Hospitals need patient rooms and theatres disinfected between patients, without staff standing in vapour or ultraviolet light. They need an autonomous disinfection robot that drives to an empty room, treats it with hydrogen peroxide vapour and UV-C light, and returns to its charging dock.

It works indoors on smooth floors and shares corridors with people. It is wiped down daily, and vapour and condensate also reach its inside. Lamps must be protected from knocks in travel. If someone walks in, the UV-C light must go out without help from software. An emergency stop must cut all motion and heat. Porters must be able to push the robot by hand.

| Target | Limit |
|---|---|
| Volume | 200 a year |
| Travelling length, width, height | 700, 460, 1,550 mm at most |
| Turning on the spot | within a 1,100 mm circle |
| Dry mass | 70 kg at most |
| Solution carried | 5 litres |
| Vapour output | 350 g/h at least |
| Vapour released at | 1,600 mm above the floor or higher |
| Change from travelling to treating shape | within 30 s |
| UV-C lamp power | 180 W at least, to the front, both sides and all round above the body |
| Running time at full vapour output | 1.1 h |
| Route | 1:12 ramp; 10 mm door sill at 0.3 m/s |
| Stop from 0.3 m/s, power cut, level floor | 50 mm at most |
| Stability while treating, tank full or empty | upright at 10° in any direction |
| Force of powered parts on a trapped hand | 150 N at most |
| Dock | two sprung pins, 91 mm above the floor, 100 mm apart, 8 A |

The designer's answer:

## What the route and the room ask

At its limits the full robot weighs 75 kg, or 736 N. A 1:12 ramp pulls it with 736/12 = 61 N. Stopping from 0.3 m/s in 50 mm takes 0.3²/(2 × 0.05) = 0.9 m/s², or 68 N. Evaporating 350 g/h takes 0.097 g/s × 2.6 kJ/g = 253 W before losses. The vapour must leave above 1,600 mm, yet the robot may travel only 1,550 mm high, so it has to change height.

| Choice | Taken | Alternative | Why the alternative loses |
|---|---|---|---|
| Height | head lifts 380 mm | fixed tower | an outlet at 1,600 mm breaks the travelling limit |
| Lift drive | lead screw | toothed belt | the head drops when power is cut, unless a brake is added |
| Lamp covers | doors revolving on a middle spindle | edge-hinged doors | a 180 mm door opens to 350 mm from the centre line; the revolving one sweeps to 241 mm |
| Wheels | driven pair ahead, castors behind | driven pair in the middle, castors at both ends | a 75 mm castor meets the sill first and needs 0.93 of its load as push; a 165 mm wheel needs 0.54 |
| Vapour duct | tube sliding in a tube | hose loop | condensate collects in the loop |

## A mast that carries head and lamps

Four lamps stand on a 60 mm square column under the head. With the head down, their lit length starts 857 mm above the floor. The stroke of 380 mm brings it level with the deck, at about 1,235 mm.

The Tr12 x 3 screw has a lead angle of atan(3/(π × 10.5)) = 5.2°, so friction holds the mast. At 300 rpm the lift takes 380/15 = 25 s. The motor's 0.6 N m would give about 300 N at 25 % efficiency; upward it is held to 0.2 N m, or 100 N, to spare a trapped hand. The mast weighs an estimated 5.7 kg, or 56 N.

Two ball bushes of 45 N m each guide it on 16 mm shafts. A jolt of 100 N at the raised top acts 758 mm above their middle: 76 N m, against 90 N m.

## Doors that turn the lamps outward

Each side door carries two lamps on its back and the front door one. With the mast that makes nine lamps of 24 W, 216 W in all. Half a turn brings them outside, and in travel they face inward.

A worm gear motor of 1 N m turns each nearly balanced door in 3 s and holds it without a brake. Its coupling slips at 1.5 N m, so a hand at the front door's edge feels 1.5/0.032 = 47 N, and at a side door's edge 17 N. Hardened pins stop each door at both ends, so that a shoved door cannot wind up its leads.

Four corner radars have their contacts in series with the lamp relay's coil. A person, or a broken lead, puts the lamps out.

## Keeping both driven wheels on the floor

Hub motors give 4 N m rated and 12 N m peak. Two together push with 8/0.0825 = 97 N rated, above the ramp's 61 N. Their spring-applied brakes give the same 97 N.

Four wheels rock on an uneven floor, so each driven wheel hangs on a slider with 8 mm of droop. Two springs, 45 N each at rest, press it into a hollow. In normal running the slider rests against its upper rubber rings.

On a 10 mm sill a driven wheel carries about 213 N at a lever of 39 mm: 8.4 N m, below the peak but above the 5 N m that a trapped hand allows, so the robot's speed must help. A fixed wheel under the nose, 18 mm clear of the floor, catches a forward pitch.

## Vapour that drains back to the pot

Two 200 W cartridges heat an aluminium pot, and a peristaltic pump doses into it. A blower and a 120 W air heater carry the vapour up a 38 mm riser. The 32 mm mast tube slides inside the riser, so condensate from the head's dished plate runs home. A thermostat keeps the pump off until the pot is hot. A tray 78 mm deep lies under the pump, the evaporator and most of the tank. It has no drain, which would let a leak past the battery onto the floor, and holds 5.5 litres to its rim, more than the full tank.

## Heavy below, light above

The base plate is 5 mm steel, about 7.7 kg; the tower frame is welded aluminium. I estimate the dry centre of mass at 490 mm. A full tank and raised mast lift it to 544 mm. With the castors turned inward the sideways lever is 128 mm, so the robot tips at atan(128/544) = 13°.

## Pieces for 200 robots a year

Sheet, bar and simple forming tools suit this volume.

| Pieces | Material | Process and what it asks |
|---|---|---|
| Collar, front shell, deck, fairings, side doors, head lid and bowl | ABS, 3 mm | vacuum-formed and routed; draft of 1.1° or more |
| Skirt, rear cover, bumper, bands | ABS | routed, bent hot; curved one way only |
| Side skins | ABS, 4 mm | routed flat |
| Lenses, sight glass | acrylic | laser-cut, some bent hot |
| Front panel, front door, rails | aluminium 5052-H32 | laser-cut; rails rolled |
| Base plate | steel S235 | laser-cut, drilled |
| Tower floor, shelves, top plate | aluminium 5052-H32, 3 mm | laser-cut, bent, welded |
| Posts, pillars, column | aluminium 6061-T6 | sawn, drilled or tapped |
| Sliders | aluminium 6061-T6 | milled in two set-ups |
| Spindles, guide rods, couplings | stainless 303 | turned |
| Evaporator pot | aluminium 6061-T6 | turned and bored |
| Riser, mast tube | stainless 316 | sawn tube |
| Neck sleeve, motor brackets | steel DC01 | laser-cut, bent |
| Tank | HDPE | rotationally moulded as one hollow body |

Motors, brakes, castors, battery, lamps, ballasts, bearings, pump, blower and sensors are bought.

## Wires in front, liquid behind

Wiring climbs the front of the tower, while tank and pump stay at the rear. Two plugs that cannot be swapped join tower and base; the warning lamp on the collar has a lead of its own. Door leads hang in loops by their spindles, and one flexible cable loops to the mast.

## Building and reaching inside

The base is built first: wheels, electrics, skirt, then upper plate and collar. The tower is fitted out on its own, lowered onto four dowels and held by four M6 screws. Skins, front shell, deck, head, front panel and rear covers follow. The battery slides in last, through a rear hatch.

In service the front panel pulls off its magnets by the half-turned door's opening, and the tank drains through a rear flap, where a hose also sucks a leak out of the tray.

## Check against the brief

| Target | Result | Verdict |
|---|---|---|
| Travelling size | 636 × 414 × 1,398 mm | met |
| Turning circle | 950 mm | met |
| Dry mass | 55 kg budgeted; the pieces add up to about 62 kg | not yet shown: 8 kg are left for the larger battery, the feet and the other changes below, whose mass is to be worked out and weighed |
| Solution | 5 litres stand 5 × 92.6 = 463 mm high in the tank, 10 mm below the overflow | met |
| Vapour output | 400 W against 253 W plus losses | to be tested |
| Release height | about 1,767 mm | met |
| Change of shape | head 25 s, doors 3 s | met as drawn; the feet that must spread first may take 4 s at most, to be worked out |
| UV-C power | 216 W, on all sides | met |
| Running time | 25.6 V × 28 Ah / 650 W = 1.1 h | to be tested; no reserve, so the lamps, which take turns with the heaters, and the way there and back need a larger battery, its size, its mass and a bay that takes it to be worked out |
| Ramp | 97 N against 61 N | met |
| Sill | driven wheels have the torque at their peak; castors need about 287 N, near the 291 N peak and above the grip at a friction of 0.6. Held to 121 N, both need speed: 3.4 J of motion + 121 N × 39 mm = 8.1 J against 4.3 J for the driven wheels, and 3.4 J + 121 N × 25 mm = 6.4 J against 3.1 J for the castors, before losses at the knock | to be tested; relies on speed |
| Stop | 97 N/75 kg: 35 mm, plus 3 mm for each 10 ms until the brakes close | to be tested |
| Stability | about 13° with the tank full; empty, the centre of mass is at 490 + 5.7 × 380/62 = 525 mm, and atan(128/525) = 13.7° | met on estimate; to be tested |
| Trapped hand | doors 47 N; lowering head about 75 + 56 = 131 N; at full torque the rising head would press with 300 − 56 = 244 N, or about 565 − 56 = 509 N if the screw is 45 % efficient, as assumed for lowering, so the control board holds the lift motor to 0.2 N m upward: 565 × 0.2/0.6 − 56 = 132 N; the wheels at peak torque would push the robot with up to 291 N, and downhill the ramp adds 61 N, so the wheel driver lets each motor push with 5 N m at most, 121 N together, and downhill with 2 N m, 48 + 61 = 109 N; holding back it still allows 4 N m, 97 N together, since 48 N would let the ramp's 61 N run away with the robot | met by these sums; to be tested, also that the head still rises if the screw is 25 % efficient and lifts with only 300 × 0.2/0.6 = 100 N |
| Lamp cut-off | hard-wired | range through the covers to be tested |
| Emergency stop | contactor drops, and the control board's motor supply is cut; it feeds the enclosed blower and fan too, which would run on if the board's own supply fed them | met |
| Pushing by hand | a key position frees the brakes, but only with charge in the battery and the stop button released | missed with a flat battery or the stop button pressed; the brakes need a spring-back hand release, perhaps with other hub motors; its lever and way out through the covers are to be worked out |
| Dock | two pads 91 mm above the floor and 100 mm apart; a 15 A diode and a 10 A breaker carry the 8 A | met |
| People in corridors | lidar and depth camera look ahead, two sonars and a safety edge guard the rear; from the motors' full 1 m/s the brakes need 1²/(2 × 1.29) = 0.39 m | not shown: the speed at which it stops short of a person is to be worked out and tested |
| Wiping, vapour inside | screws, bearings, spindles and lift shafts are stainless, but the motor brackets are only zinc-plated and the control board has no coating | not shown: which parts need better protection is to be worked out, then tried in vapour |

These weak spots remain, and the first and last must be mended:

- With an empty tank, about 44 N at the raised head's top tips the robot, so it rises only in empty rooms. Someone may still walk in, so feet must spread at its corners first; their place beside the castors, reach, mass, force and time are to be worked out.
- The turning side doors briefly make it 483 mm wide, and pass the lift carriage by only 2.5 mm. The tolerances are to be added up before release, and doors or carriage made narrower if they can touch.
- About 0.16 litre of solution stays below the tank's outlet.
- The tower floor's rear flange keeps the tray from reaching under the last 11 mm of the tank, so a leak that spreads over the tank's shelf can still miss it and run past the battery onto the floor. The shelf must lead every leak into the tray; its lips and drain holes are to be worked out.

The model that follows doesn't yet have the larger battery, the feet, the hand release for the brakes, the better protection from vapour or the shelf that leads every leak into the tray. Please don't release it for building until all of them are in: each guards people or meets a target you set.

design.py (build123d, millimetres) builds the pieces and their assembly, and ends with product, the parts list, where each made piece names the folder of its shop programs. Its other words: bodies: what moves as one, the first standing still; joins: how the copies of a body hold; joints: a tree, each at 0 in the pose drawn; stops: copies that meet at the end of a range; couples: gears, screws, belts and cables; rolls: how it runs on the floor; springs: their two ends; cables: drawn only; order: each copy with the way it comes from, and how far; show: about six seconds of the product at work; along: threaded on before the wire is fixed; carries: the load of its use; yearly: how many are made in a year; spec: the ratings, loads, sizes and flows of such a product; drives: what moves each axis; tools: tool points with their payload; unit: two parts of one bought reducer or screw. Part 1 of 5:

FILE: design.py
"""Autonomous disinfection robot: peroxide vapour from a lifting head, and nine UV-C lamps behind revolving doors and on the mast.
x points forward, y to the robot's left, z up. Covers are drawn about the robot's centre line, at their height above the floor."""

import math
from functools import cache

from build123d import *


UP, DOWN, FORWARD, BACK, LEFT, RIGHT = (0, 0, 1), (0, 0, -1), (1, 0, 0), (-1, 0, 0), (0, 1, 0), (0, -1, 0)


def pair(x, y):
    return [(x, -y), (x, y)]


def grid(dx, dy, x=0, y=0):
    return [(x + i * dx / 2, y + j * dy / 2) for i in (-1, 1) for j in (-1, 1)]


def circle_of(d, count, start=45, x=0, y=0):
    turns = [math.radians(start + 360 * k / count) for k in range(count)]
    return [(x + d / 2 * math.cos(a), y + d / 2 * math.sin(a)) for a in turns]


# ---- Covers
WALL = 3  # formed and hot-bent ABS
BOND = 0.1  # glue line
SEAM = 0.4  # between two covers
DRAFT = 1.1
BLOCK = (30, 20, 10)  # tapped block that is bonded behind a cover

SKIRT = (-308, 302, 194, 46)  # a plan is rear, front, half width, corner radius
SKIRT_LOW, SKIRT_HIGH, SKIRT_TAIL = 62, 206, 128
STRIPE_TOP, STRIPE_LOW, STRIPE_END_LOW = 125, 110, 102
STRIPE_STEP, STRIPE_END_X = (115, 129), 250
STRIPE_RIBS = range(106, 123, 4)  # heights of the lines on the stripe's corners
NOSE_TOP, SLOT_ROOF, SLOT_X = 218, 266, 187
LIDAR_X, LIDAR_D = 224, 60

COLLAR = (-310, 298, 196, 50)  # at the front crease
LEDGE, LEDGE_KNEE, LEDGE_BLEND, FALL = 386, -107, 130, 36
COLLAR_BEVEL = (13, 32)  # in, down
SPIGOT, SPIGOT_TOP = (-283.5, 272, 162.5, 50), 402  # stands inside the tower's skins
BEACON_Z = 343

DISC_X, DISC_Z = 68, 184
RING_D, DISC_D, INLAY = 187, 175, 2
FAIRING_R, FAIRING_KNEE, FAIRING_BLEND = 109, -105, 90
FAIRING_RISE, FAIRING_BEVEL, FAIRING_FLANGE = 10, 38, 10
FAIRING_FOOT = SKIRT[2] + BOND + WALL
BUMPER_X, BUMPER_T, BUMPER_LOW = SKIRT[0] + SKIRT[3], 12, 70
TAIL_LIGHT = (93, 118)
CONTACT, CONTACT_YS, CONTACT_Z, CONTACT_STUDS = (60, 14, 4), (-50, 50), 91, (-20, 20)  # charging contacts
CONTACT_BOLTS = [(y + dy, CONTACT_Z) for y in CONTACT_YS for dy in CONTACT_STUDS]
LIMITER, LIMITER_FLANGE, LIMITER_HOLE = (7, 4.2), (10, 1), 7.5  # a brass sleeve reaches through to the contact, so that its screw clamps metal only
TAIL_EDGE, TAIL_EDGE_LEAD = (290, 10, 9), (130, BUMPER_LOW + 5)  # safety edge along the bumper
BAY_LOW, BAY_KNEE, BAY_TOP, BAY_HALF, BAY_X = 100, 140, 203, (120, 112), -311  # the battery slides out here
SONARS, SENSOR_HOLE = [(y, 175) for y in (-133, 133)], 16.2  # in the collar's rear wall

TOWER = (-290, 279, 170, 62)
SKIN, REAR_R = 4, 52
FRONT_SEAM, REAR_SEAM = 207, -234
REAR_BEND = TOWER[0] + REAR_R
PANEL_FACE, PANEL_T, PANEL_HALF, PANEL_LOW, PANEL_R = 273, 2, 85.5, 479, 28
MAGNET_D, MAGNET_SEAT, MAGNETS = 12, 12.2, [(y, z) for z in range(595, 1200, 190) for y in (-70, 70)]  # they hold the panel, which hides the front shell's screws
STRIKE = (10, 1)  # steel disc behind the panel, at each magnet
PANEL_PIN, PIN_SEAT, PANEL_PINS = (4, 5), 4.1, [(0, 590), (0, 1085)]  # they locate the panel; the upper one sits in an upright slot
PANEL_RELIEF, CAP_RELIEF = 1.6, 2.4  # bevels behind panel and door caps, where a door's edge swings past
RECESS_LOW, RECESS_HALF = 455, (98, 105)  # the mouth's half width, below and above
FRONT_HATCH = (64, 425, 835.5, 14)  # width, height, middle, corner radius
CAMERA_Z, CAMERA_WINDOW = 527, (164, 30)
LENSES, LENS_D = (-38, 12, 37), 13
PILOT_Y, PILOT_PITCH, PILOT_D = -24, 11, 3
GRILLE_Z, GRILLE, GRILLE_PITCH, GRILLE_D = 1140, (24, 8), 4.4, 2.2  # pitch and hole size

HATCH_X = -31
SIDE_HATCH = (180, 526, 770, 78)
HATCH_GAP, HATCH_BEVEL, HATCH_RISE = 1.5, 22, 11
HATCH_SEAM_Z, TONGUE_Z, TONGUE_HALF, HATCH_SEAM = 590, 574, (41.5, 53), 1.8
CAP_FLANGE = 12  # bonded behind the skin
DOOR_LIGHT, DOOR_LIGHT_BEVEL = (10, 255, 791.5), 1.2  # width, length, middle
DOOR_Y, DOOR_BACK = 150, 24  # the spindle's place; from it to the inside of a door
FRONT_DOOR_X = PANEL_FACE - PANEL_T - DOOR_BACK

RAIL_T, RAIL_X, RAIL_W = 4, (-207, -176), 30
RAIL_TOP, RAIL_FOOT, RAIL_FOOT_H = 1206, 393, 37  # upper edges where the rear corner starts
BOW_GAP, COVER_TOP = 20, 1184

DECK, DECK_Z, DECK_TILT = (-285, 279, 169, 57), 1220.5, 7.3
DECK_H, DECK_FLOOR, DECK_RIM = 21, 12.8, 10
DECK_PLACE = Location((0, 0, DECK_Z), (0, DECK_TILT, 0))
STOP_AT, FILLER_AT = (-238, -5), (-240, 55)  # behind the head

HEAD_X = -11
NECK, NECK_T, NECK_LOW = (162, 162, 14), 1.5, 1165
NECK_EDGE, WIPER_T, WIPER_SQUEEZE = (8, 14), 4, 0.5  # safety edge under the sleeve's rim, and the foam collar that seals the deck
NECK_EDGE_LEG = (2, 12)  # thickness and height of the safety edge's leg, which sticks to the inside of the sleeve
HEAD_CORNER, HEAD_R, HEAD_CROWN = (103, 92), 58, (16, 15)  # the corner's centre and radius; how far front and side bulge
HEAD_LOW, BOWL_CREASE, HEAD_SPLIT, BAND_TOP, LID_CREASE, HEAD_TOP = 1258, 1267, 1282, 1354, 1378, 1398
BOWL_BEVEL, LID_BEVEL = 9, 19
BAND_END = (-77, -41)  # its slanted end, below and above
BAND_INSET = -0.8  # flush with the lid's drafted wall
HEAD_LIGHT, HEAD_LIGHT_TOP = (1313, 1326), 1337
LENS_SPLIT, LENS_RIBS, RIB = 70, range(4, 68, 7), (0.6, 0.25)  # degrees round the corner; width and depth of the lines between the ribs
OUTLET, OUTLET_INSET = (88, 9), 8.5

FALL_RATE, DECK_RATE = math.tan(math.radians(FALL)), math.tan(math.radians(DECK_TILT))

FAN_AT, FAN_PITCH, KEY_AT = (-62, 455), 71.5, (10, 1135)  # on the rear cover
FLAP_AT, FLAP = (62, 455), (100, 96)
FLAP_BOLTS = [(FLAP_AT[0], FLAP_AT[1] + k * 38) for k in (-1, 1)]
DOCK_CAMERA_AT, FILTER_T = (-5, 455), 10
SIGHT_AT, SIGHT, SIGHT_LAP = (55, 800), (14, 460), 8  # a window on the tank's level

# ---- Wheels
WHEEL_X, WHEEL_Y, WHEEL_D, TYRE_W, RIM_D = 123, 145, 165, 44, 128
HUB_CAP_D, HUB_CAP_FACE, SPOKES = 95, 29, 5
AXLE_D, AXLE_FLATS, AXLE_Z = 16, 14, WHEEL_D / 2
CASTOR_D, CASTOR_W, CASTOR_TRAIL, CASTOR_HOLES = 75, 25, 25, (46, 60)
CASTORS = pair(-199, 133)  # their wheels swivel 4 mm clear of the skirt
ANTI_TIP_X, ANTI_TIP_D, ANTI_TIP_CLEAR = 215, 63, 18  # a wheel under the nose that clears a door sill
ANTI_TIP_Z = ANTI_TIP_CLEAR + ANTI_TIP_D / 2
BRAKE = (69, 30, 25)  # inside each hub: diameter, bore, length

# ---- Chassis
SHEET, FRAME_T = 2, 3
BASE_Z, UPPER_Z, PLATE_T = 98, SLOT_ROOF, 5
BASE_TOP, FLOOR_Z, PILLAR_L = BASE_Z + PLATE_T, UPPER_Z + PLATE_T, UPPER_Z - BASE_Z - PLATE_T
FLOOR_TOP = FLOOR_Z + FRAME_T
PILLAR_D, PILLARS = 16, pair(-140, 135) + pair(-20, 135)
GUIDE_D, GUIDE_PITCH, GUIDE_Y, STOP_RING = 12, 80, 105, 4
DROOP = 8  # the robot stands on the upper stop rings; a spring keeps its wheel on the floor over a hollow
GUIDE_FIT, TAP_DEPTH = GUIDE_D - 0.04, 14
GUIDES = grid(GUIDE_PITCH, 2 * GUIDE_Y, WHEEL_X)
SLIDER, SLIDER_LEG, AXLE_BOLT, AXLE_CAP_T = (104, 20, 72), 44, 15, 6
SLIDER_LOW = BASE_TOP + STOP_RING + DROOP
SLIDER_TOP = SLIDER_LOW + SLIDER[2]
BUSH, GUIDE_L = (14, 15), SLIDER_TOP + STOP_RING - BASE_TOP
SPRING = {"wire": 2, "outer": 24, "active_coils": 8, "free_length": 106, "fitted_length": UPPER_Z - SLIDER_TOP}
BATTERY, BATTERY_X, STRAP_X, STRAP_T, STRAP_BOLT = (300, 180, 97), -110, -100, 2, 106
BATTERY_REAR, BATTERY_STOPS = BATTERY_X - BATTERY[0] / 2, pair(BATTERY_X + (BATTERY[0] + BLOCK[1]) / 2, 50)
BATTERY_PAD = (3, 2)  # the foam's free and squeezed thickness
BATTERY_PLUG, BATTERY_PLUG_Z, BATTERY_SOCKET = (48, 20, 26), 160, (40, 14, 12)
BAY_POST, BAY_POSTS, BAY_BOLT_ZS = (25, 16, 90), pair(-293, 102), (120, 180)
BAY_BOLTS, BUFFERS = [(y, z) for _, y in BAY_POSTS for z in BAY_BOLT_ZS], [(y, 125) for y in (-60, 60)]
DRIVER, DRIVER_X, DRIVER_HOLES = (97, 130, 31), 112, (76, 141)
(CONTACTOR_AT, FUSE_AT), (CONVERTER_AT, BREAKERS_AT) = pair(-252, 132), pair(-80, 143)
DIODE_AT, EAR_PITCH = (15, 143), 62
CLIFF_SENSOR, CLIFFS, CLIFF_BOLT = (20, 30, 12), pair(-276, 120) + pair(270, 140), 19
CLIFF_BOLTS = [(x, y + k * CLIFF_BOLT) for x, y in CLIFFS for k in (-1, 1)]
LIDAR_FOOT, LIDAR_HOLES, LIDAR_BOLT = 168, (46, 46), 50
SKIRT_BLOCKS = pair(-40, SKIRT[2] - WALL - BOND - 10) + pair(230, SKIRT[2] - WALL - BOND - 10) + pair(SKIRT[0] + WALL + BOND + 10, 133)
COLLAR_BLOCKS = pair(COLLAR[1] - WALL - 8.7, 90) + pair(SPIGOT[0] + WALL + 7.8, 97)  # against the drafted walls
TOWER_BOLTS, DOWELS = pair(-170, 137) + pair(160, 137), pair(-220, 128) + pair(138, 137)
DOWEL_SEAT = 7.98
SOCKETS, SOCKET_D = pair(68, 40), 20
CASTOR_BOLTS = [hole for at in CASTORS + [(ANTI_TIP_X, 0)] for hole in grid(*CASTOR_HOLES, *at)]
CLINCH = {3: (4.2, 6.3, 1.5), 4: (5.4, 7.9, 2), 5: (6.4, 8.7, 2), 6: (8.7, 11, 4)}  # self-clinching nuts by thread: hole, diameter, height
MOTOR_LEADS, TAIL_LEAD = pair(178, 46), (-282, 160)  # cable ways through the base plate

# ---- Tower frame
LOWER_SHELF, UPPER_SHELF, SHELF = 542, 1068, (-279, 260, 162.5, 56)
LOWER_TOP, UPPER_TOP = LOWER_SHELF + FRAME_T, UPPER_SHELF + FRAME_T
POST, POST_WALL, POST_XS, POST_Y = 25, 2, (-195, 185), 143
DECK_STAND, DECK_BOLTS, WASHER = 10, pair(-222, 140) + pair(15, 140), (9, 4.3, 0.8)  # the deck's screws go in from above
TOP_PLATE = DECK_FLOOR - WALL - BOND - DECK_STAND  # its upper face, square to the deck
SKIN_BOLTS = [(k * (TOWER[2] - SKIN - BOND - BLOCK[0] / 2), z) for k in (-1, 1) for z in (580, 1135)]  # through each post, from the front or the rear
BOW_BOLTS = (-104, -35, 35, 104)
RAIL_BOLTS, BOW_BOLT_Z, FOOT_BOLT_Z, FOOT_GAP = (-60, 60), 1204, 335, 10
SHELL_BOLTS = [(y, z + 20) for y in (-62, 62) for z in (LOWER_SHELF, UPPER_SHELF)]
COVER_BOLTS = [(y, z) for y in (-80, 80) for z in (LOWER_SHELF - 18, UPPER_SHELF + 20)]
COMPUTER, COMPUTER_X, COMPUTER_HOLES = (130, 110, 45), 160, (100, 124)
ELECTRICS_X, ELECTRICS_HALF = 152, 100
BOARD, BOARD_Z, BOARD_HOLES, BOARD_STAND = (170, 110, 1.6), 612, (160, 100), 8
BALLAST, BALLAST_ZS, BALLAST_PITCH = (140, 36, 26), range(730, 950, 46), 152
RELAY_Z, LAMP_RELAY_Z, MAST_LEAD, MAST_LEAD_HOLE = 985, 1028, (86, 950), 11
RELAY_BOLTS = [(k * EAR_PITCH / 2, z) for z in (RELAY_Z, LAMP_RELAY_Z) for k in (-1, 1)]
RADAR, RADAR_BOLTS = (16, 40, 44), pair(0, 25)  # each looks out through a corner of the covers, over 120 degrees
RADAR_AT = [(226, -128, -45), (-245, -128, -135), (-245, 128, 135), (226, 128, 45)]  # x, y and heading
CAMERA, CAMERA_BOLTS = (26, 124, 29), pair(252, 50)
TRUNKS, TRUNK_HOLE = pair(186, 60), 38  # cable ways through both shelves
BOARD_PLUGS = [  # JST series and poles, at the board's right edge and its left; no two are alike
    {"supply": ("VH", 2), "lift motor": ("XH", 6), "pump": ("XH", 4), "right door": ("XH", 8), "front door": ("PH", 6),
     "rear cover": ("XH", 5), "stop": ("XH", 2), "peroxide": ("PH", 4), "radars": ("XH", 3)},
    {"computer": ("PH", 3), "base": ("XH", 9), "blower": ("VH", 4), "left door": ("PH", 8), "mast": ("XH", 7),
     "relays": ("PH", 7), "tank": ("PH", 5), "warning": ("PH", 2)}]
PLUG_AT = {name: (way * 68, 10 * k - 35) for way, plugs in zip((-1, 1), BOARD_PLUGS) for k, name in enumerate(plugs)}

# ---- Doors and lamps
BEARING, BEARING_SEAT = (8, 22, 7), 21.99  # 608, pressed into an M7 bore
JOURNAL, SHAFT_END, SHAFT_FLAT = 8.006, 7.98, (3.5, 11)  # k5 in the lower bearing, free in the upper one and the coupling; the flat's place and length
FLOAT, FLOAT_SPRING = 3, (11, 8.2)  # a shaft's shoulder lies so far from its upper bearing; a wave spring there takes up the welded frame's 2 mm either way
HOUSING, HOUSING_BORE, HOUSING_RELIEF, HOUSING_PITCH = (68, 30, 10), 10, (18, 0.4), 56  # the relief frees the inner ring
SPINDLE_D, DOOR_BLOCK, DOOR_BLOCK_ZS, REFLECTOR_BOLT = 10, (24, 10, 16), (610, 980), 8.5
FRONT_RAISE = 35  # the front door's fittings lie so much higher
DRIVE_HAT, COUPLING_D, FLAG_Z, KEY_SCREW_Z = (40, 35), 16, 11, 26
WORM_SHAFT, LIFT_SHAFT, COUPLING_ZS, SLIP_RING_L = 6, 8, (4, 31), 10
SPINDLE_L = UPPER_SHELF - LOWER_TOP - 2 * HOUSING[2] - FLOAT  # between its shoulders
WORM_HOLES = grid(18, 33, 0, 8.5)
LAMP_L, LAMP_D, LAMP_AXIS, LAMP_PITCH = 312, 17.5, 12.5, 20.4  # 2G11 twin tube
HOLDER, HOLDER_BOLT, EAR, CLIP_AT = (44, 14, 24), 25, 3, 275
DOOR_LAMP_Z, DOOR_LAMP_XS, MAST_LAMP_Z = 636, (-31, 31), 815
SENSOR, SENSE_GAP = (5, 26), 0.6  # the gap is set by the switch's thread and lock nut
FLAG_SEAT = SHAFT_FLAT[0] + 6
DOOR_SWITCH = FLAG_SEAT + 4 + SENSE_GAP
STOP_PIN, STOP_PIN_SEAT = (4, 30), 3.98  # ISO 8734, pressed in: one lies across each spindle, and two hang from its upper housing
STOP_REACH, CROSS_PIN_Z = 19, SPINDLE_L - 6  # from the spindle's axis to a hanging pin; the cross pin's height above the lower shoulder
LED_BAR = (16, 240, 3)

# ---- Lift
LIFT, LEAD = 380, 3
SHAFT_D, SHAFTS = 16, [(HEAD_X + 118, 30), (HEAD_X - 118, -30)]
SCREW_D, SCREW_AT, STOP_SLEEVE = 12, (HEAD_X + 118, -30), (22, 2.5)
BALL_BUSH, BUSH_FLANGE, BUSH_PCD = (28, 103), (48, 6), 38  # 45 N m each; a push of 100 N on the raised head gives 75 N m on the two
CARRIAGE, CARRIAGE_TOP = (288, 112, 6), UPPER_TOP - LIFT - BUSH_FLANGE[1]
CARRIAGE_Z = CARRIAGE_TOP - CARRIAGE[2]
LIFT_SWITCH = HEAD_X + CARRIAGE[0] / 2 + SENSE_GAP
BRIDGE, BRIDGE_BOLT, NUT_BOLT, LIFT_PCD = (38, 164, 4), 73, 14, 28
COLUMN, COLUMN_WALL, CAP_W, CAP_T = 60, 3, 136, 3
NECK_POST_L = 70  # the head stands on four posts inside the sleeve, which stays smooth for the wiper
COLUMN_TOP = HEAD_LOW - SHEET - NECK_POST_L - CAP_T
NECK_BOLTS, HEAD_POSTS, HEAD_POST_L, HEAD_CABLE = grid(120, 120), grid(230, 200), 90, (22, 22)
MAST_SOCKET, COLUMN_LEAD_Z = (66, 30), 40  # on the carriage; where the head's lead enters the column
HEAD_PLUG, HEAD_PLUG_AT = (36, 14, 10), (-20, 35)  # on the column cap
OUTLET_Z = HEAD_LOW + WALL + 2 * BOND + HEAD_POST_L + BLOCK[2]

# ---- Liquid and vapour
RISER, RISER_TOP, MAST_TUBE, TUBE_WALL, LAGGING = 38, 1125, 32, 1, 50  # the mast tube slides inside the riser, so that condensate runs back to the pot
FUNNEL, HEAD_GASKET = (260, 56, 8), (46, MAST_TUBE - 4, 6)  # the outlet plate's dish: rim, floor, depth; the sponge ring under it
MAST_TUBE_LOW, MAST_TUBE_TOP = RISER_TOP - LIFT - 25, OUTLET_Z - FUNNEL[2] - HEAD_GASKET[2] + 2
TUBE_BOLTS = [(k * 40, 0) for k in (-1, 1)]
GLAND_D, GLAND_BORE, GLAND_H, GLAND_SEAT = 44, MAST_TUBE + 0.4, 12, (RISER - 0.1, 20)
GLAND_CORD, GLAND_GROOVE = 2.5, (36.2, 3.2)  # squeezes the O-ring by 16 %
POT, POT_BORE, POT_PCD, POT_SEAL = (72, 80), (50, 58), 62, (2, 1.6)  # the O-ring's cord, and the depth of its seat
LID, LID_PCD, LID_GAP = (104, 4), 90, 13
LID_Z = LOWER_SHELF - LID_GAP - LID[1]
POT_Z = LID_Z - POT[1]
HEATER, HEATER_YS, HEATER_Z, STUDS = (10, 60), (-7, 7), 11, grid(20, 44)  # the studs: ready thermostat, sensor, thermostat, cut-out
AIR_D, AIR_Z, STUB, STUB_WALL = 22, 61, (28, 62), 1.5  # the pot holds 58 ml below the air inlet
FEED_Z, FEED_FLAT = 68, (12, 1)  # the flat's width and depth
FEED_SEAL, FEED_GAP = (9, 5, 1.2), 1  # the nozzle squeezes the ring to this gap
BLOWER_AT, BLOWER_PCD = (-177, 24), 56
PUMP_AT, VALVE_AT, PORT_PITCH, PORT_Z, FOOT_PITCH = (-150, -98), (-150, 98), 24, 472, 38
TANK, TANK_X, TANK_WALL, TANK_R, TANK_NECK = (70, 180, 500), FILLER_AT[0], 3.5, 15, (38, 18)
OUTLET_HEIGHT, HOSE_Y, HOSE = 565, 135, (6.5, 4)
VENT_X, VENT_Z, LITRE = TANK_X - 12, 1022, 92.6  # the vent is the overflow too; the level rises so far with each litre
TANK_BAR_Z, TANK_BOLT = 900, 104
LEVEL_SENSOR, LEVEL_Y, LEVEL_REACH = (14, 28, 70), -40, 60  # one stands on the lower shelf and one hangs from the upper; they read the tank so far from their feet
LEVEL_GAP = 6  # the full tank's wall bulges into it
LEVEL_X, LEVEL_ZS = TANK_X + (TANK[0] + LEVEL_SENSOR[0]) / 2 + LEVEL_GAP, (LOWER_TOP + LEVEL_REACH, UPPER_SHELF - LEVEL_REACH)  # empty and full
FILLER_D, FILLER_HOLE, FILLER_TOP, GRIP = 22, 26, 1284, 0.8  # rubber is so much under the pipe that it holds
TRAY, TRAY_X, LEAK_AT = (314, 250, 78), -109, (-70, 70)  # it has no drain, and holds 5.5 litres, more than the full tank
DRAIN_END = (-225, 60, 300)  # of the hose that empties the tank


# ---- Sketch planes and common features
def level(z):
    return Plane.XY.offset(z)


def side(y):
    """Sketch in x and z; it faces the robot's right."""
    return Plane.XZ.offset(-y)


def across(x):
    """Sketch in y and z; it faces forward."""
    return Plane.YZ.offset(x)


def plan(sizes, z=0, inset=0):
    rear, front, half, radius = sizes
    with BuildSketch(level(z)) as outline:
        with Locations(((rear + front) / 2, 0)):
            RectangleRounded(front - rear - 2 * inset, 2 * (half - inset), radius - inset)
    return outline.sketch


def oblong(on, at, width, height, radius):
    with BuildSketch(on) as outline:
        with Locations(*at):
            RectangleRounded(width, height, radius) if radius else Rectangle(width, height)
    return outline.sketch


def outline_of(on, corners, grow=0):
    """A polygon; a corner's third number is its radius."""
    with BuildSketch(on) as outline:
        Polygon(*[c[:2] for c in corners], align=None)
        for corner in corners:
            if len(corner) > 2:
                fillet(outline.vertices().sort_by_distance((*corner[:2], 0))[0], corner[2])
        if grow:
            offset(amount=grow, kind=Kind.INTERSECTION)
    return outline.sketch


def rounds(d, at, on):
    with BuildSketch(on) as circles:
        with Locations(*at):
            Circle(d / 2)
    return circles.sketch


def cut(sketch, reach=12):
    extrude(sketch, amount=reach, both=True, mode=Mode.SUBTRACT)


def keep(sketch, reach=500):
    extrude(sketch, amount=reach, both=True, mode=Mode.INTERSECT)


def holes(d, at, on=Plane.XY, reach=12):
    cut(rounds(d, at, on), reach)


def pad(sketch, way, amount):
    extrude(sketch, amount=amount, dir=way)


def folded(on, line, t, radius):
    """Section of a sheet of thickness t that is bent along this middle line; radius is the inner one, or one for each bend."""
    points = [Vector(*p) for p in line]
    ways = [(b - a).normalized() for a, b in zip(points, points[1:])]
    radii = radius if isinstance(radius, list) else [radius] * (len(points) - 2)
    corners = []
    for hand in (1, -1):
        edge = []
        for k, point in enumerate(points):
            before, after = ways[max(k - 1, 0)], ways[min(k, len(ways) - 1)]
            middle = (before + after).normalized()
            spot = point + Vector(-middle.Y, middle.X) * (hand * t / 2 / middle.dot(after))
            outside = before.cross(after).Z * hand < 0
            edge.append((spot.X, spot.Y, radii[k - 1] + t * outside) if 0 < k < len(ways) else (spot.X, spot.Y))
        corners += edge[::hand]
    return outline_of(on, corners)


def hat(on, width, height, foot, t):
    """Section of a hat bracket: inner width, overall height, and each foot's reach from the middle."""
    x, top = (width + t) / 2, height - t / 2
    return folded(on, [(-foot, t / 2), (-x, t / 2), (-x, top), (x, top), (x, t / 2), (foot, t / 2)], t, t)


def turned(profile):
    """A round piece from its half section: (diameter, z) from corner to corner."""
    with BuildPart() as piece:
        revolve(outline_of(Plane.XZ, [(d / 2, z) for d, z in profile]), Axis.Z)
    return piece.part


def tube(d, bore, length):
    with BuildPart() as piece:
        pad(rounds(d, [(0, 0)], Plane.XY), UP, length)
        holes(bore, [(0, 0)], reach=length)
    return piece.part


def round_foot(body, on, wall):
    """A formed sheet's free side is rounded where it turns up from the flat that lies in this plane."""
    if wall:
        fillet([edge for face in body.faces().filter_by(on) if abs(on.to_local_coords(face.center()).Z) < 0.01
                for wire in face.inner_wires() for edge in wire.edges()], wall)


def ledge_at(x):
    return LEDGE + FALL_RATE * (x - LEDGE_KNEE)


def deck_at(x):
    return DECK_Z - DECK_RATE * x


def lean(height):
    return height * math.tan(math.radians(DRAFT))


def rear_corner(x, y, radius, t, low, high, lead=0):
    """The right half of a band round a rear corner whose centre is (x, -y), on to the centre line.
    low and high are its edges: (height where the corner starts, rise for each mm forward); lead is a straight ahead of the corner."""
    mid = radius + t / 2
    height = lambda edge, angle: edge[0] - edge[1] * mid * math.sin(math.radians(angle))
    with BuildPart() as band:
        sections = []
        for angle in range(-10, 101, 10):
            out = Vector(-math.sin(math.radians(angle)), -math.cos(math.radians(angle)))
            bottom, top = height(low, angle), height(high, angle)
            sections.append(oblong(Plane((x, -y, 0), out, out.cross(Vector(UP))), [(mid, (bottom + top) / 2)], t + 6, top - bottom, 0))
        loft(sections)
        with BuildSketch() as quarter:
            with Locations((x, -y)):
                Circle(radius + t)
                Circle(radius, mode=Mode.SUBTRACT)
                Rectangle(200, 200, align=(Align.MAX, Align.MAX), mode=Mode.INTERSECT)
        extrude(quarter.sketch, amount=HEAD_TOP, mode=Mode.INTERSECT)
        bottom, top = height(low, 90), height(high, 90)
        pad(oblong(across(x - radius), [(-y / 2, (bottom + top) / 2)], y, top - bottom, 0), BACK, t)
        if lead:
            corners = [(x, low[0]), (x + lead, low[0] + low[1] * lead), (x + lead, high[0] + high[1] * lead), (x, high[0])]
            pad(outline_of(side(-y - radius), corners), RIGHT, t)
    return band.part


# ---- Base covers
def stripe(grow=0):
    """The light stripe round the nose, seen from ahead."""
    half = [(STRIPE_STEP[0], STRIPE_LOW), (STRIPE_STEP[1], STRIPE_END_LOW), (220, STRIPE_END_LOW), (220, STRIPE_TOP)]
    return outline_of(across(STRIPE_END_X - grow), half + [(-y, z) for y, z in reversed(half)], grow)


def bay_line(on, grow=0):
    """The battery's way out, seen from behind."""
    half = [(BAY_HALF[0], BAY_LOW, 4), (BAY_HALF[0], BAY_KNEE), (BAY_HALF[1], BAY_TOP, 10)]
    return outline_of(on, half + [(-c[0], *c[1:]) for c in reversed(half)], grow)


@cache
def skirt_wall():
    with BuildPart() as wall:
        pad(plan(SKIRT, SKIRT_LOW), UP, SKIRT_HIGH - SKIRT_LOW)
        cut(plan(SKIRT, 0, WALL), SKIRT_HIGH)
    return wall.part


def make_skirt():
    with BuildPart() as skirt:
        add(skirt_wall())
        cut(outline_of(side(0), [(-330, SKIRT_TAIL), (-250, SKIRT_TAIL), (-140, SKIRT_HIGH), (-140, 230), (-330, 230)]), 250)
        extrude(stripe(), amount=80, dir=FORWARD, mode=Mode.SUBTRACT)
        cut(oblong(across(SKIRT[0]), [(0, SKIRT_TAIL)], 1, 200, 0))  # the ends meet behind the bumper
        cut(bay_line(across(SKIRT[0])))
        holes(8, CONTACT_BOLTS + [TAIL_EDGE_LEAD], across(SKIRT[0]))
    return skirt.part


def make_nose_lens():
    corner = SKIRT[2] - SKIRT[3]
    with BuildPart() as lines:
        pad(oblong(across(STRIPE_END_X), [(k * (corner + 30), z) for k in (-1, 1) for z in STRIPE_RIBS], 60, RIB[0], 0), FORWARD, 80)
        cut(plan(SKIRT, 0, RIB[1]), SKIRT_HIGH)
    with BuildPart() as lens:
        add(skirt_wall())
        extrude(stripe(-BOND), amount=80, dir=FORWARD, mode=Mode.INTERSECT)
        add(lines.part, mode=Mode.SUBTRACT)
    return lens.part


def nose_body(wall=0, past=0):
    rise, low = NOSE_TOP - SKIRT_HIGH, SKIRT_HIGH + 2 * BOND
    with BuildPart() as body:
        loft([plan(SKIRT, low - past, wall * math.sqrt(2) - past), plan(SKIRT, NOSE_TOP - wall, rise + wall * (math.sqrt(2) - 1))], ruled=True)
    return body.part


def make_nose_top():
    with BuildPart() as top:
        add(nose_body())
        add(nose_body(WALL, 1), mode=Mode.SUBTRACT)
        split(bisect_by=across(SLOT_X + SEAM))
        keep(plan(SKIRT, 0, SEAM))  # no feather edge
        cut(oblong(level(NOSE_TOP), [(LIDAR_X, 0)], LIDAR_D + 3, LIDAR_D + 3, 4))
    return top.part


def ledge_line(lift=0, grow=0):
    """All that lies under the collar's ledge, seen from the side."""
    corners = [(400, LEDGE + lift), (LEDGE_KNEE, LEDGE + lift, LEDGE_BLEND), (-400, ledge_at(-400) + lift), (-400, 50), (400, 50)]
    return outline_of(side(0), corners, grow)


def collar_edge(inset, lift, taper=0):
    """A closed line round the collar that follows the ledge's fall."""
    with BuildPart() as drum:
        extrude(plan(COLLAR, 100, inset), amount=350, taper=taper)
        keep(ledge_line(lift))
    top = drum.faces().filter_by(lambda face: face.normal_at().Z > 0.5)
    return Wire([edge for edge in top.edges() if sum(edge in face.edges() for face in top) == 1])


@cache
def collar_body(wall=0, past=0):
    inward, down = COLLAR_BEVEL
    flare, low, shift = lean(LEDGE - down - 100), 120 - past, 1.18 * wall
    lines = [collar_edge(shift - flare - inward / 4, -1.25 * down, DRAFT), collar_edge(shift + 1.25 * inward, down / 4), collar_edge(-30, down / 4), collar_edge(-30, -1.25 * down)]
    bevel = Solid(Shell([face for k in range(4) for face in Shell.make_loft([lines[k - 1], lines[k]], ruled=True).faces()]))
    with BuildPart() as body:
        extrude(plan(COLLAR, low, wall - lean(LEDGE - down - low)), amount=350, taper=DRAFT)
        keep(ledge_line(grow=-wall))
        add(bevel, mode=Mode.SUBTRACT)
        extrude(plan(SPIGOT, 220, wall - lean(SPIGOT_TOP - 220)), amount=SPIGOT_TOP + 10 + past - 220, taper=DRAFT)
        foot = body.faces().sort_by(Axis.Z)[-1].edges()
        upright = [face for face in body.faces() if any(edge in foot for edge in face.edges()) and face.normal_at().Z < 0.5]
        fillet([edge for edge in ShapeList(upright).edges() if edge not in foot and sum(edge in face.edges() for face in upright) == 1], 3 + wall)
    return body.part


def fairing_line(y, grow=0):
    """The foot of the fairing's raised field."""
    top, low, front = DISC_Z + FAIRING_R, DISC_Z - FAIRING_R, DISC_X + FAIRING_R
    with BuildSketch(side(y)) as field:
        add(outline_of(Plane.XY, [(-340, low), (DISC_X, low), (DISC_X, top), (FAIRING_KNEE, top, FAIRING_BLEND), (-340, top + FALL_RATE * (-340 - FAIRING_KNEE))]))
        with Locations((DISC_X, DISC_Z)):
            Circle(front - DISC_X)
        if grow:
            offset(amount=grow, kind=Kind.INTERSECTION)
    return field.sketch


def make_collar():
    with BuildPart() as collar:
        add(collar_body())
        add(collar_body(WALL, 1), mode=Mode.SUBTRACT)
        split(bisect_by=level(SPIGOT_TOP), keep=Keep.BOTTOM)
        cut(fairing_line(0, 2), 250)
        cut(outline_of(side(0), [(0, 100), (330, 100), (330, SLOT_ROOF), (0, SLOT_ROOF)]), 250)
        cut(oblong(side(0), [(0, 100)], 800, 70, 0), 250)
        cut(bay_line(across(COLLAR[0])))
        holes(SENSOR_HOLE, [(0, BEACON_Z)], across(COLLAR[1]))
        holes(SENSOR_HOLE, SONARS, across(COLLAR[0]))
        holes(14, [(y, FOOT_BOLT_Z) for y in RAIL_BOLTS], across(SPIGOT[0]))
    return collar.part


def fairing_body(wall=0, back=0):
    """The right fairing's field and flange; back is the depth of the solid behind the flange."""
    foot, face = FAIRING_FOOT - wall, FAIRING_FOOT + FAIRING_RISE - wall
    mitre = wall * math.tan(math.radians(90 - FAIRING_BEVEL) / 2)
    floor = RING_D / 2 + BOND + wall * (math.sqrt(2) - 1)
    with BuildPart() as body:
        extrude(fairing_line(-foot, -mitre), amount=FAIRING_RISE, dir=RIGHT, taper=FAIRING_BEVEL)
        pad(oblong(side(-foot), [(-70, DISC_Z)], 600, 300, 0), LEFT, back)
        round_foot(body, side(-foot), wall)
        loft([rounds(2 * (floor + up), [(DISC_X, DISC_Z)], side(INLAY - face - up)) for up in (0, INLAY + 1)], mode=Mode.SUBTRACT)
    return body.part


def fairing_trim():
    front = DISC_X + FAIRING_R + FAIRING_FLANGE
    with BuildSketch(side(-FAIRING_FOOT)) as trim:
        add(side(0).to_local_coords(fairing_line(0, FAIRING_FLANGE)))
        with Locations((DISC_X, DISC_Z)):
            Rectangle(800, 200, align=(Align.CENTER, Align.MIN), mode=Mode.SUBTRACT)
            Rectangle(front - DISC_X, SLOT_ROOF - SEAM - DISC_Z, align=(Align.MIN, Align.MIN))
            Rectangle(800, 200, align=(Align.MAX, Align.MAX), mode=Mode.SUBTRACT)
            Rectangle(800, FAIRING_R + FAIRING_FLANGE, align=(Align.MAX, Align.MAX))
            Rectangle(800, 200, align=(Align.MAX, Align.CENTER), mode=Mode.SUBTRACT)
        add(side(0).to_local_coords(fairing_line(0, 2 - SEAM)))
        with Locations((BUMPER_X + SEAM, DISC_Z)):  # it ends at the rear bumper
            Rectangle(800, 400, align=(Align.MIN, Align.CENTER), mode=Mode.INTERSECT)
    return trim.sketch


@cache
def make_right_fairing():
    with BuildPart() as fairing:
        add(fairing_body(0, WALL))
        add(fairing_body(WALL, 1), mode=Mode.SUBTRACT)
        keep(fairing_trim(), 30)
    return fairing.part


def make_left_fairing():
    with BuildPart() as fairing:
        add(mirror(make_right_fairing(), Plane.XZ, mode=Mode.PRIVATE))
    return fairing.part


def make_side_ring():
    return tube(RING_D, DISC_D, INLAY)


def make_side_disc():
    with BuildPart() as disc:
        pad(rounds(DISC_D - 4 * BOND, [(0, 0)], Plane.XY), UP, INLAY)
    return disc.part


def make_rear_bumper():
    top = DISC_Z + FAIRING_R + FALL_RATE * (BUMPER_X - FAIRING_KNEE)
    with BuildPart() as bumper:
        add(rear_corner(BUMPER_X, SKIRT[2] - SKIRT[3], SKIRT[3] + BOND, BUMPER_T, (BUMPER_LOW, 0), (top - 1, FALL_RATE)))
        mirror(about=Plane.XZ)
        cut(bay_line(across(SKIRT[0])), 20)
        holes(LIMITER_HOLE, CONTACT_BOLTS, across(SKIRT[0]), 20)
        holes(4.5, [TAIL_EDGE_LEAD], across(SKIRT[0]), 20)
    return bumper.part


def make_tail_lens():
    """Round the bumper's corner, whose centre is the origin."""
    radius, height = SKIRT[3] + BUMPER_T + 2 * BOND, TAIL_LIGHT[1] - TAIL_LIGHT[0]
    with BuildPart() as lens:
        with BuildSketch() as section:
            Circle(radius + INLAY)
            Circle(radius, mode=Mode.SUBTRACT)
            Polygon((0, 0), (-100, 0), (-100, -100), align=None, mode=Mode.INTERSECT)
            with Locations((-radius, 0)):
                Rectangle(INLAY, SKIRT[2] - SKIRT[3] - BAY_HALF[0] - 2, align=(Align.MAX, Align.MIN))
        extrude(amount=height / 2, both=True)
    return lens.part


def make_charging_contact():
    with BuildPart() as contact:
        pad(oblong(Plane.XY, [(0, 0)], *CONTACT[:2], 4), UP, CONTACT[2])
        holes(4, [(y, 0) for y in CONTACT_STUDS])
    return contact.part


def make_battery_hatch():
    with BuildPart() as hatch:
        pad(bay_line(Plane.XY, -1.5), UP, SHEET)
        holes(4.5, BAY_BOLTS)
    return hatch.part


# ---- Tower covers
def hatch_line(on, grow=0, x=0):
    width, height, z, radius = SIDE_HATCH
    return oblong(on, [(x, z)], width + 2 * grow, height + 2 * grow, radius + grow)


@cache
def make_right_skin():
    rear, front, y = REAR_SEAM + SEAM, FRONT_SEAM - SEAM, -TOWER[2]
    with BuildPart() as skin:
        pad(outline_of(side(y), [(rear, 250), (front, 250), (front, deck_at(front) - SEAM), (rear, deck_at(rear) - SEAM)]), LEFT, SKIN)
        cut(ledge_line(grow=SEAM), 250)
        cut(hatch_line(side(y), HATCH_GAP, HATCH_X))
        depth = SKIN - 1
        loft([hatch_line(side(y + depth), HATCH_GAP, HATCH_X), hatch_line(side(y), HATCH_GAP + depth * math.sqrt(3), HATCH_X)], mode=Mode.SUBTRACT)
    return skin.part


def make_left_skin():
    with BuildPart() as skin:
        add(mirror(make_right_skin(), Plane.XZ, mode=Mode.PRIVATE))
    return skin.part


def hatch_body(wall=0, back=0):
    """The side hatch about its spindle, facing right."""
    face, mitre = DOOR_BACK + WALL - wall, wall * math.tan(math.atan(HATCH_RISE / HATCH_BEVEL) / 2)
    with BuildPart() as body:
        loft([hatch_line(side(HATCH_RISE - face), 1 - mitre), hatch_line(side(-face), 1 - mitre - HATCH_BEVEL)], ruled=True)
        pad(hatch_line(side(HATCH_RISE - face), 30), LEFT, back)
        round_foot(body, side(HATCH_RISE - face), wall)
    return body.part


def hatch_seam(grow):
    """All that lies above the stepped seam between door and cap."""
    half = [(TONGUE_HALF[0], TONGUE_Z, 4), (TONGUE_HALF[1], HATCH_SEAM_Z, 4), (130, HATCH_SEAM_Z), (130, 1100)]
    return outline_of(side(0), half + [(-c[0], *c[1:]) for c in reversed(half)], grow)


@cache
def hatch_shell():
    with BuildPart() as shell:
        add(hatch_body(0, WALL))
        add(hatch_body(WALL, 1), mode=Mode.SUBTRACT)
    return shell.part


def light_slot(y, grow=0):
    width, length, z = DOOR_LIGHT
    return oblong(side(y), [(0, z)], width + 2 * grow, length + 2 * grow, width / 2 - BOND + grow)


def tongue_line(y, grow):
    """The door's tongue, drawn on up past the seam."""
    (foot, head), rise = TONGUE_HALF, HATCH_SEAM_Z - TONGUE_Z
    half = [(foot, TONGUE_Z, 4), (2 * head - foot, HATCH_SEAM_Z + rise, 4)]
    return outline_of(side(y), half + [(-c[0], *c[1:]) for c in reversed(half)], HATCH_SEAM / 2 + grow)


def make_side_door():
    face = DOOR_BACK + WALL
    with BuildPart() as door:
        add(hatch_shell())
        keep(hatch_line(side(0)), 50)
        keep(hatch_seam(-HATCH_SEAM / 2), 50)
        split(bisect_by=side(HATCH_RISE - DOOR_BACK - 0.7))  # no feather edge
        cut(light_slot(0), 50)
        loft([light_slot(DOOR_LIGHT_BEVEL - face), light_slot(-face - 1, DOOR_LIGHT_BEVEL + 1)], mode=Mode.SUBTRACT)
    return door.part


def make_door_cap():
    with BuildPart() as cap:
        add(hatch_shell())
        keep(hatch_line(side(0), CAP_FLANGE), 50)
        cut(hatch_seam(HATCH_SEAM / 2), 50)
        loft([tongue_line(-DOOR_BACK - CAP_RELIEF - 0.3, -0.3), tongue_line(0.5 - DOOR_BACK, CAP_RELIEF + 0.5)], mode=Mode.SUBTRACT)
    return cap.part


def make_door_lens():
    with BuildPart() as lens:
        with BuildSketch():
            SlotOverall(DOOR_LIGHT[1] - 2 * BOND, DOOR_LIGHT[0] - 2 * BOND, rotation=90)
        extrude(amount=WALL + 1)
    return lens.part


def recess_line(share, wall):
    """The front recess, from its floor (0) to its mouth (1)."""
    floor, spread = PANEL_FACE - PANEL_T, wall / 4
    blend = lambda a, b: a + (b - a) * share
    low, foot, head = blend(PANEL_LOW - 1, RECESS_LOW) - spread, *(blend(PANEL_HALF + 1, half) + spread for half in RECESS_HALF)
    return outline_of(across(blend(floor, TOWER[1]) - wall), [(-foot, low, PANEL_R + 1 + spread), (foot, low, PANEL_R + 1 + spread), (head, 1230), (-head, 1230)])


def front_body(wall=0, past=0):
    with BuildPart() as body:
        rear, front = FRONT_SEAM + SEAM - past, TOWER[1] - wall
        half = [(rear, TOWER[2] - wall + lean(past)), (front, TOWER[2] - wall - lean(front - FRONT_SEAM), TOWER[3] - wall)]  # drafted
        pad(outline_of(level(LEDGE - 10 - past), [(c[0], -c[1], *c[2:]) for c in half] + half[::-1]), UP, 835 + 2 * past)
        loft([recess_line(0, wall), recess_line(1.1, wall)], ruled=True, mode=Mode.SUBTRACT)
    return body.part


def under_deck(low):
    return outline_of(side(0), [(100, low), (300, low), (300, deck_at(300) - SEAM), (100, deck_at(100) - SEAM)])


def front_openings():
    """Behind the panel: for door, camera and grille."""
    floor, (width, height, z, radius) = across(PANEL_FACE - PANEL_T), FRONT_HATCH
    return oblong(floor, [(0, z)], width + 12, height + 10, radius) + oblong(floor, [(0, CAMERA_Z)], 130, 26, 10) + oblong(floor, [(0, GRILLE_Z)], 116, 42, 10)


def pin_seats():
    """A hole for the panel's lower pin, and a slot for the upper one."""
    floor = across(PANEL_FACE - PANEL_T)
    return rounds(PIN_SEAT, PANEL_PINS[:1], floor) + oblong(floor, PANEL_PINS[1:], PIN_SEAT, 2 * PIN_SEAT, 2)


def make_front_shell():
    floor = across(PANEL_FACE - PANEL_T)
    with BuildPart() as shell:
        add(front_body())
        add(front_body(WALL, 1), mode=Mode.SUBTRACT)
        keep(under_deck(LEDGE + SEAM))
        cut(front_openings() + pin_seats())
        holes(MAGNET_SEAT, MAGNETS, floor)
        with Locations(*[floor.location * Location(at) for at in SHELL_BOLTS]):
            CounterSinkHole(1.7, 3.5, 10, 90)
    return shell.part


def panel_opening(depth=0, grow=0):
    width, height, z, radius = FRONT_HATCH
    return oblong(level(depth), [(0, z)], width + 3.6 + 2 * grow, height + 3 + 2 * grow, radius + 1.5 + grow)


def make_front_panel():
    """Seen from ahead, its back on z = 0. To take it off, the door is turned half way and the panel pulled by the opening's edge."""
    top = deck_at(DECK[1]) - SEAM
    with BuildPart() as panel:
        pad(outline_of(Plane.XY, [(-PANEL_HALF, PANEL_LOW, PANEL_R), (PANEL_HALF, PANEL_LOW, PANEL_R), (PANEL_HALF, top), (-PANEL_HALF, top)]), UP, PANEL_T)
        cut(panel_opening())
        loft([panel_opening(PANEL_RELIEF), panel_opening(0, PANEL_RELIEF)], mode=Mode.SUBTRACT)
        with BuildSketch():
            with Locations((0, CAMERA_Z)):
                SlotOverall(*CAMERA_WINDOW)
            with Locations((0, GRILLE_Z)), GridLocations(GRILLE_PITCH, GRILLE_PITCH, *GRILLE):
                Circle(GRILLE_D / 2)
        extrude(amount=PANEL_T, mode=Mode.SUBTRACT)
    return panel.part


def make_camera_window():
    with BuildPart() as window:
        with BuildSketch():
            SlotOverall(*(size - 2 * BOND for size in CAMERA_WINDOW))
        extrude(amount=PANEL_T)
        holes(LENS_D, [(y, 0) for y in LENSES])
        holes(PILOT_D, pair(PILOT_Y, PILOT_PITCH / 2))
    return window.part


def make_front_door():
    with BuildPart() as door:
        pad(oblong(Plane.XY, [(0, 0)], *FRONT_HATCH[:2], FRONT_HATCH[3]), UP, PANEL_T)
    return door.part


def rear_shell(low, high):
    with BuildPart() as shell:
        add(rear_corner(REAR_BEND, TOWER[2] - REAR_R, REAR_R - WALL, WALL, low, high, REAR_SEAM - SEAM - REAR_BEND))
        mirror(about=Plane.XZ)
    return shell.part


def make_rear_top_band():
    with BuildPart() as band:
        add(rear_shell((COVER_TOP + SEAM, -DECK_RATE), (deck_at(REAR_BEND) - 2 * SEAM, -DECK_RATE)))
        holes(5.5, [(y, BOW_BOLT_Z) for y in BOW_BOLTS], across(TOWER[0]))
    return band.part


def make_rear_foot_band():
    with BuildPart() as band:
        add(rear_shell((ledge_at(REAR_BEND) + 2, FALL_RATE), (RAIL_FOOT, FALL_RATE)))
        holes(5.5, [(y, FOOT_BOLT_Z) for y in RAIL_BOLTS], across(TOWER[0]))
    return band.part


def make_rear_cover():
    back = across(TOWER[0])
    with BuildPart() as cover:
        add(rear_shell((RAIL_FOOT + 3.5, FALL_RATE), (COVER_TOP, -DECK_RATE)))
        holes(4.5, COVER_BOLTS + FLAP_BOLTS + grid(FAN_PITCH, FAN_PITCH, *FAN_AT), back)  # all on the rear face
        holes(22.3, [KEY_AT], back)
        holes(SENSOR_HOLE, [DOCK_CAMERA_AT], back)
        cut(oblong(back, [SIGHT_AT], *SIGHT, 6))
        cut(oblong(back, [FLAP_AT], FLAP[0] - 20, FLAP[1] - 44, 10))
        cut(oblong(back, [(FAN_AT[0], FAN_AT[1] + 9 * k) for k in range(-3, 4)], 56, 5, 2.4))
        cut(oblong(back, [(FAN_AT[0], KEY_AT[1] + 9 * k) for k in range(-2, 3)], 80, 5, 2.4))
    return cover.part


def make_service_flap():
    with BuildPart() as flap:
        pad(oblong(Plane.XY, [(0, 0)], *FLAP, 12), UP, INLAY)
        holes(4.5, [(y - FLAP_AT[0], z - FLAP_AT[1]) for y, z in FLAP_BOLTS])
    return flap.part


def litre_marks():
    """Along the sight glass, from its middle."""
    return [LOWER_TOP + TANK_WALL + LITRE * litres - SIGHT_AT[1] for litres in range(1, 6)]


def make_sight_glass():
    width, length = (size + 2 * SIGHT_LAP for size in SIGHT)
    with BuildPart() as glass:
        pad(oblong(Plane.XY, [(0, 0)], length, width, 4), UP, INLAY)
        cut(oblong(level(INLAY), [(x, 0) for x in litre_marks()], RIB[0], width, 0), RIB[1])
    return glass.part


def rail_inside(x, grow=0):
    """The rail's inner edge on the side, back to x."""
    leg, top, foot = RAIL_X[0], lambda at: RAIL_TOP - RAIL_W - DECK_RATE * (at - REAR_BEND), lambda at: RAIL_FOOT + FALL_RATE * (at - REAR_BEND)
    return [(x[1], foot(x[1]) - grow), (leg + grow, foot(leg) - grow, 25), (leg + grow, top(leg) + grow, 18), (x[0], top(x[0]) + grow)]

@cache
def make_right_rail():
    y, leg, bow = TOWER[2] - REAR_R, RAIL_X[1], REAR_BEND - BOW_GAP
    top = lambda x: RAIL_TOP - DECK_RATE * (x - REAR_BEND)
    low = RAIL_FOOT - RAIL_FOOT_H
    outside = [(bow, top(bow)), (leg, top(leg), 45), (leg, low + FALL_RATE * (leg - REAR_BEND), 50), (REAR_BEND, low)]
    with BuildPart() as rail:
        pad(outline_of(side(-TOWER[2]), rail_inside((bow, REAR_BEND)) + outside), RIGHT, RAIL_T)
        add(rear_corner(bow, y, REAR_R, RAIL_T, (top(bow) - RAIL_W, -DECK_RATE), (top(bow), -DECK_RATE)))
        add(rear_corner(REAR_BEND, y, REAR_R, RAIL_T, (low, FALL_RATE), (RAIL_FOOT, FALL_RATE)))
        holes(5.5, [(y, BOW_BOLT_Z) for y in BOW_BOLTS[:2]] + [(RAIL_BOLTS[0], FOOT_BOLT_Z)], across(TOWER[0]), 40)
    return rail.part


def make_left_rail():
    with BuildPart() as rail:
        add(mirror(make_right_rail(), Plane.XZ, mode=Mode.PRIVATE))
    return rail.part


def make_edge_strip():
    """The dark strip between rail and rear cover, in the side's x and z."""
    with BuildPart() as strip:
        extrude(outline_of(Plane.XY, rail_inside([REAR_SEAM + SEAM] * 2, -0.6)), amount=0.5, both=True)
    return strip.part


def deck_body(wall=0, past=0):
    """Square to its own slope, the rim's foot on z = 0."""
    dip, slope = DECK_H - DECK_FLOOR, 0.75
    inset = DECK_RIM - wall / 2
    with BuildPart() as body:
        extrude(plan(DECK, -past, wall - 2 * lean(past)), amount=DECK_H - wall + past, taper=2 * DRAFT)
        loft([plan(DECK, DECK_FLOOR - wall, inset + slope * dip), plan(DECK, DECK_H - wall + 1, inset - slope)], ruled=True, mode=Mode.SUBTRACT)
        if wall:
            fillet(body.faces().filter_by(Plane.XY).sort_by(Axis.Z)[1].edges(), wall)
    return body.part


def on_deck(x, y, height=DECK_FLOOR):
    """Where a plumb line meets the deck, in the deck's own x and y."""
    tilt = math.radians(DECK_TILT)
    return (x - height * math.sin(tilt)) / math.cos(tilt), y


def make_deck():
    with BuildPart() as deck:
        add(deck_body())
        add(deck_body(WALL, 1), mode=Mode.SUBTRACT)
        cut(oblong(level(DECK_FLOOR), [on_deck(HEAD_X, 0)], NECK[0] + 12, NECK[1] + 9, NECK[2] + 4))
        holes(22.3, [STOP_AT], level(DECK_FLOOR))
        holes(FILLER_HOLE, [on_deck(*FILLER_AT)], level(DECK_FLOOR))
        holes(4.5, DECK_BOLTS, level(DECK_FLOOR), WALL)
    return deck.part


# ---- Head, about its own upright axis
def crown_radii():
    """From the centres of the front's and the side's arc to the corner's centre."""
    return [(span ** 2 + bulge ** 2) / (2 * bulge) for span, bulge in zip(HEAD_CORNER[::-1], HEAD_CROWN)]


def head_plan(z, inset=0):
    (x, y), (dx, dy) = HEAD_CORNER, HEAD_CROWN
    with BuildSketch(level(z)) as outline:
        with BuildLine():
            for k in (1, -1):
                ThreePointArc((k * x, -k * y), (k * (x + dx), 0), (k * x, k * y))
                ThreePointArc((k * x, k * y), (0, k * (y + dy)), (-k * x, k * y))
        make_face()
        offset(amount=HEAD_R - inset)
    return outline.sketch


def head_line(inset):
    """The band's middle line and its bend radii: side, corner, front, corner, side, with a short flat between each two."""
    (x, y), (front, flank), r = HEAD_CORNER, crown_radii(), HEAD_R - inset
    front_turn, flank_turn = math.asin(y / front), math.acos(x / flank)
    turns = [front_turn, flank_turn, math.radians(103)]
    reach = [x * math.cos(a) + y * math.sin(a) + r for a in turns[:2]] + [(y + HEAD_CROWN[1] - flank) * math.sin(turns[2]) + flank + r]
    corners, radii = [(reach[0] / math.cos(front_turn), 0)], [front + r - 2 / math.tan(front_turn)]
    for k, radius in ((0, r), (1, flank + r)):
        a, b = turns[k:k + 2]
        corners.append(((reach[k] * math.sin(b) - reach[k + 1] * math.sin(a)) / math.sin(b - a), (reach[k + 1] * math.cos(a) - reach[k] * math.cos(b)) / math.sin(b - a)))
        radii.append(radius - 2 / math.tan((b - a) / 2))
    corners.append((corners[-1][0] - 130 * math.sin(turns[2]), corners[-1][1] + 130 * math.cos(turns[2])))
    return [(px, -py) for px, py in corners[:0:-1]] + corners, radii[:0:-1] + radii


def head_wall(inset, t):
    line, radii = head_line(inset + t / 2)
    with BuildPart() as wall:
        pad(folded(level(HEAD_SPLIT + BOND), line, t, [r - t / 2 for r in radii]), UP, BAND_TOP - HEAD_SPLIT - 3 * BOND)
    return wall.part


def facing(angle, x, y):
    """A sketch plane square to the head's right wall, where that looks so many degrees ahead of right; u runs forward."""
    turn = math.radians(angle)
    return Plane((x, y, 0), (math.cos(turn), math.sin(turn), 0), (math.sin(turn), -math.cos(turn), 0))


def band_field(grow=0):
    """The room that the band takes out of the lid."""
    low, high = BAND_END
    rate = (high - low) / (BAND_TOP - HEAD_SPLIT)
    corners = [(-10 * rate, HEAD_SPLIT - 10), (high - low, BAND_TOP, 34), (300, BAND_TOP), (300, HEAD_SPLIT - 10)]
    with BuildPart() as field:
        extrude(outline_of(facing(-8, low, -160), corners, grow), amount=220, both=True)
        split(bisect_by=Plane.XZ)
        mirror(about=Plane.XZ)
    return field.part
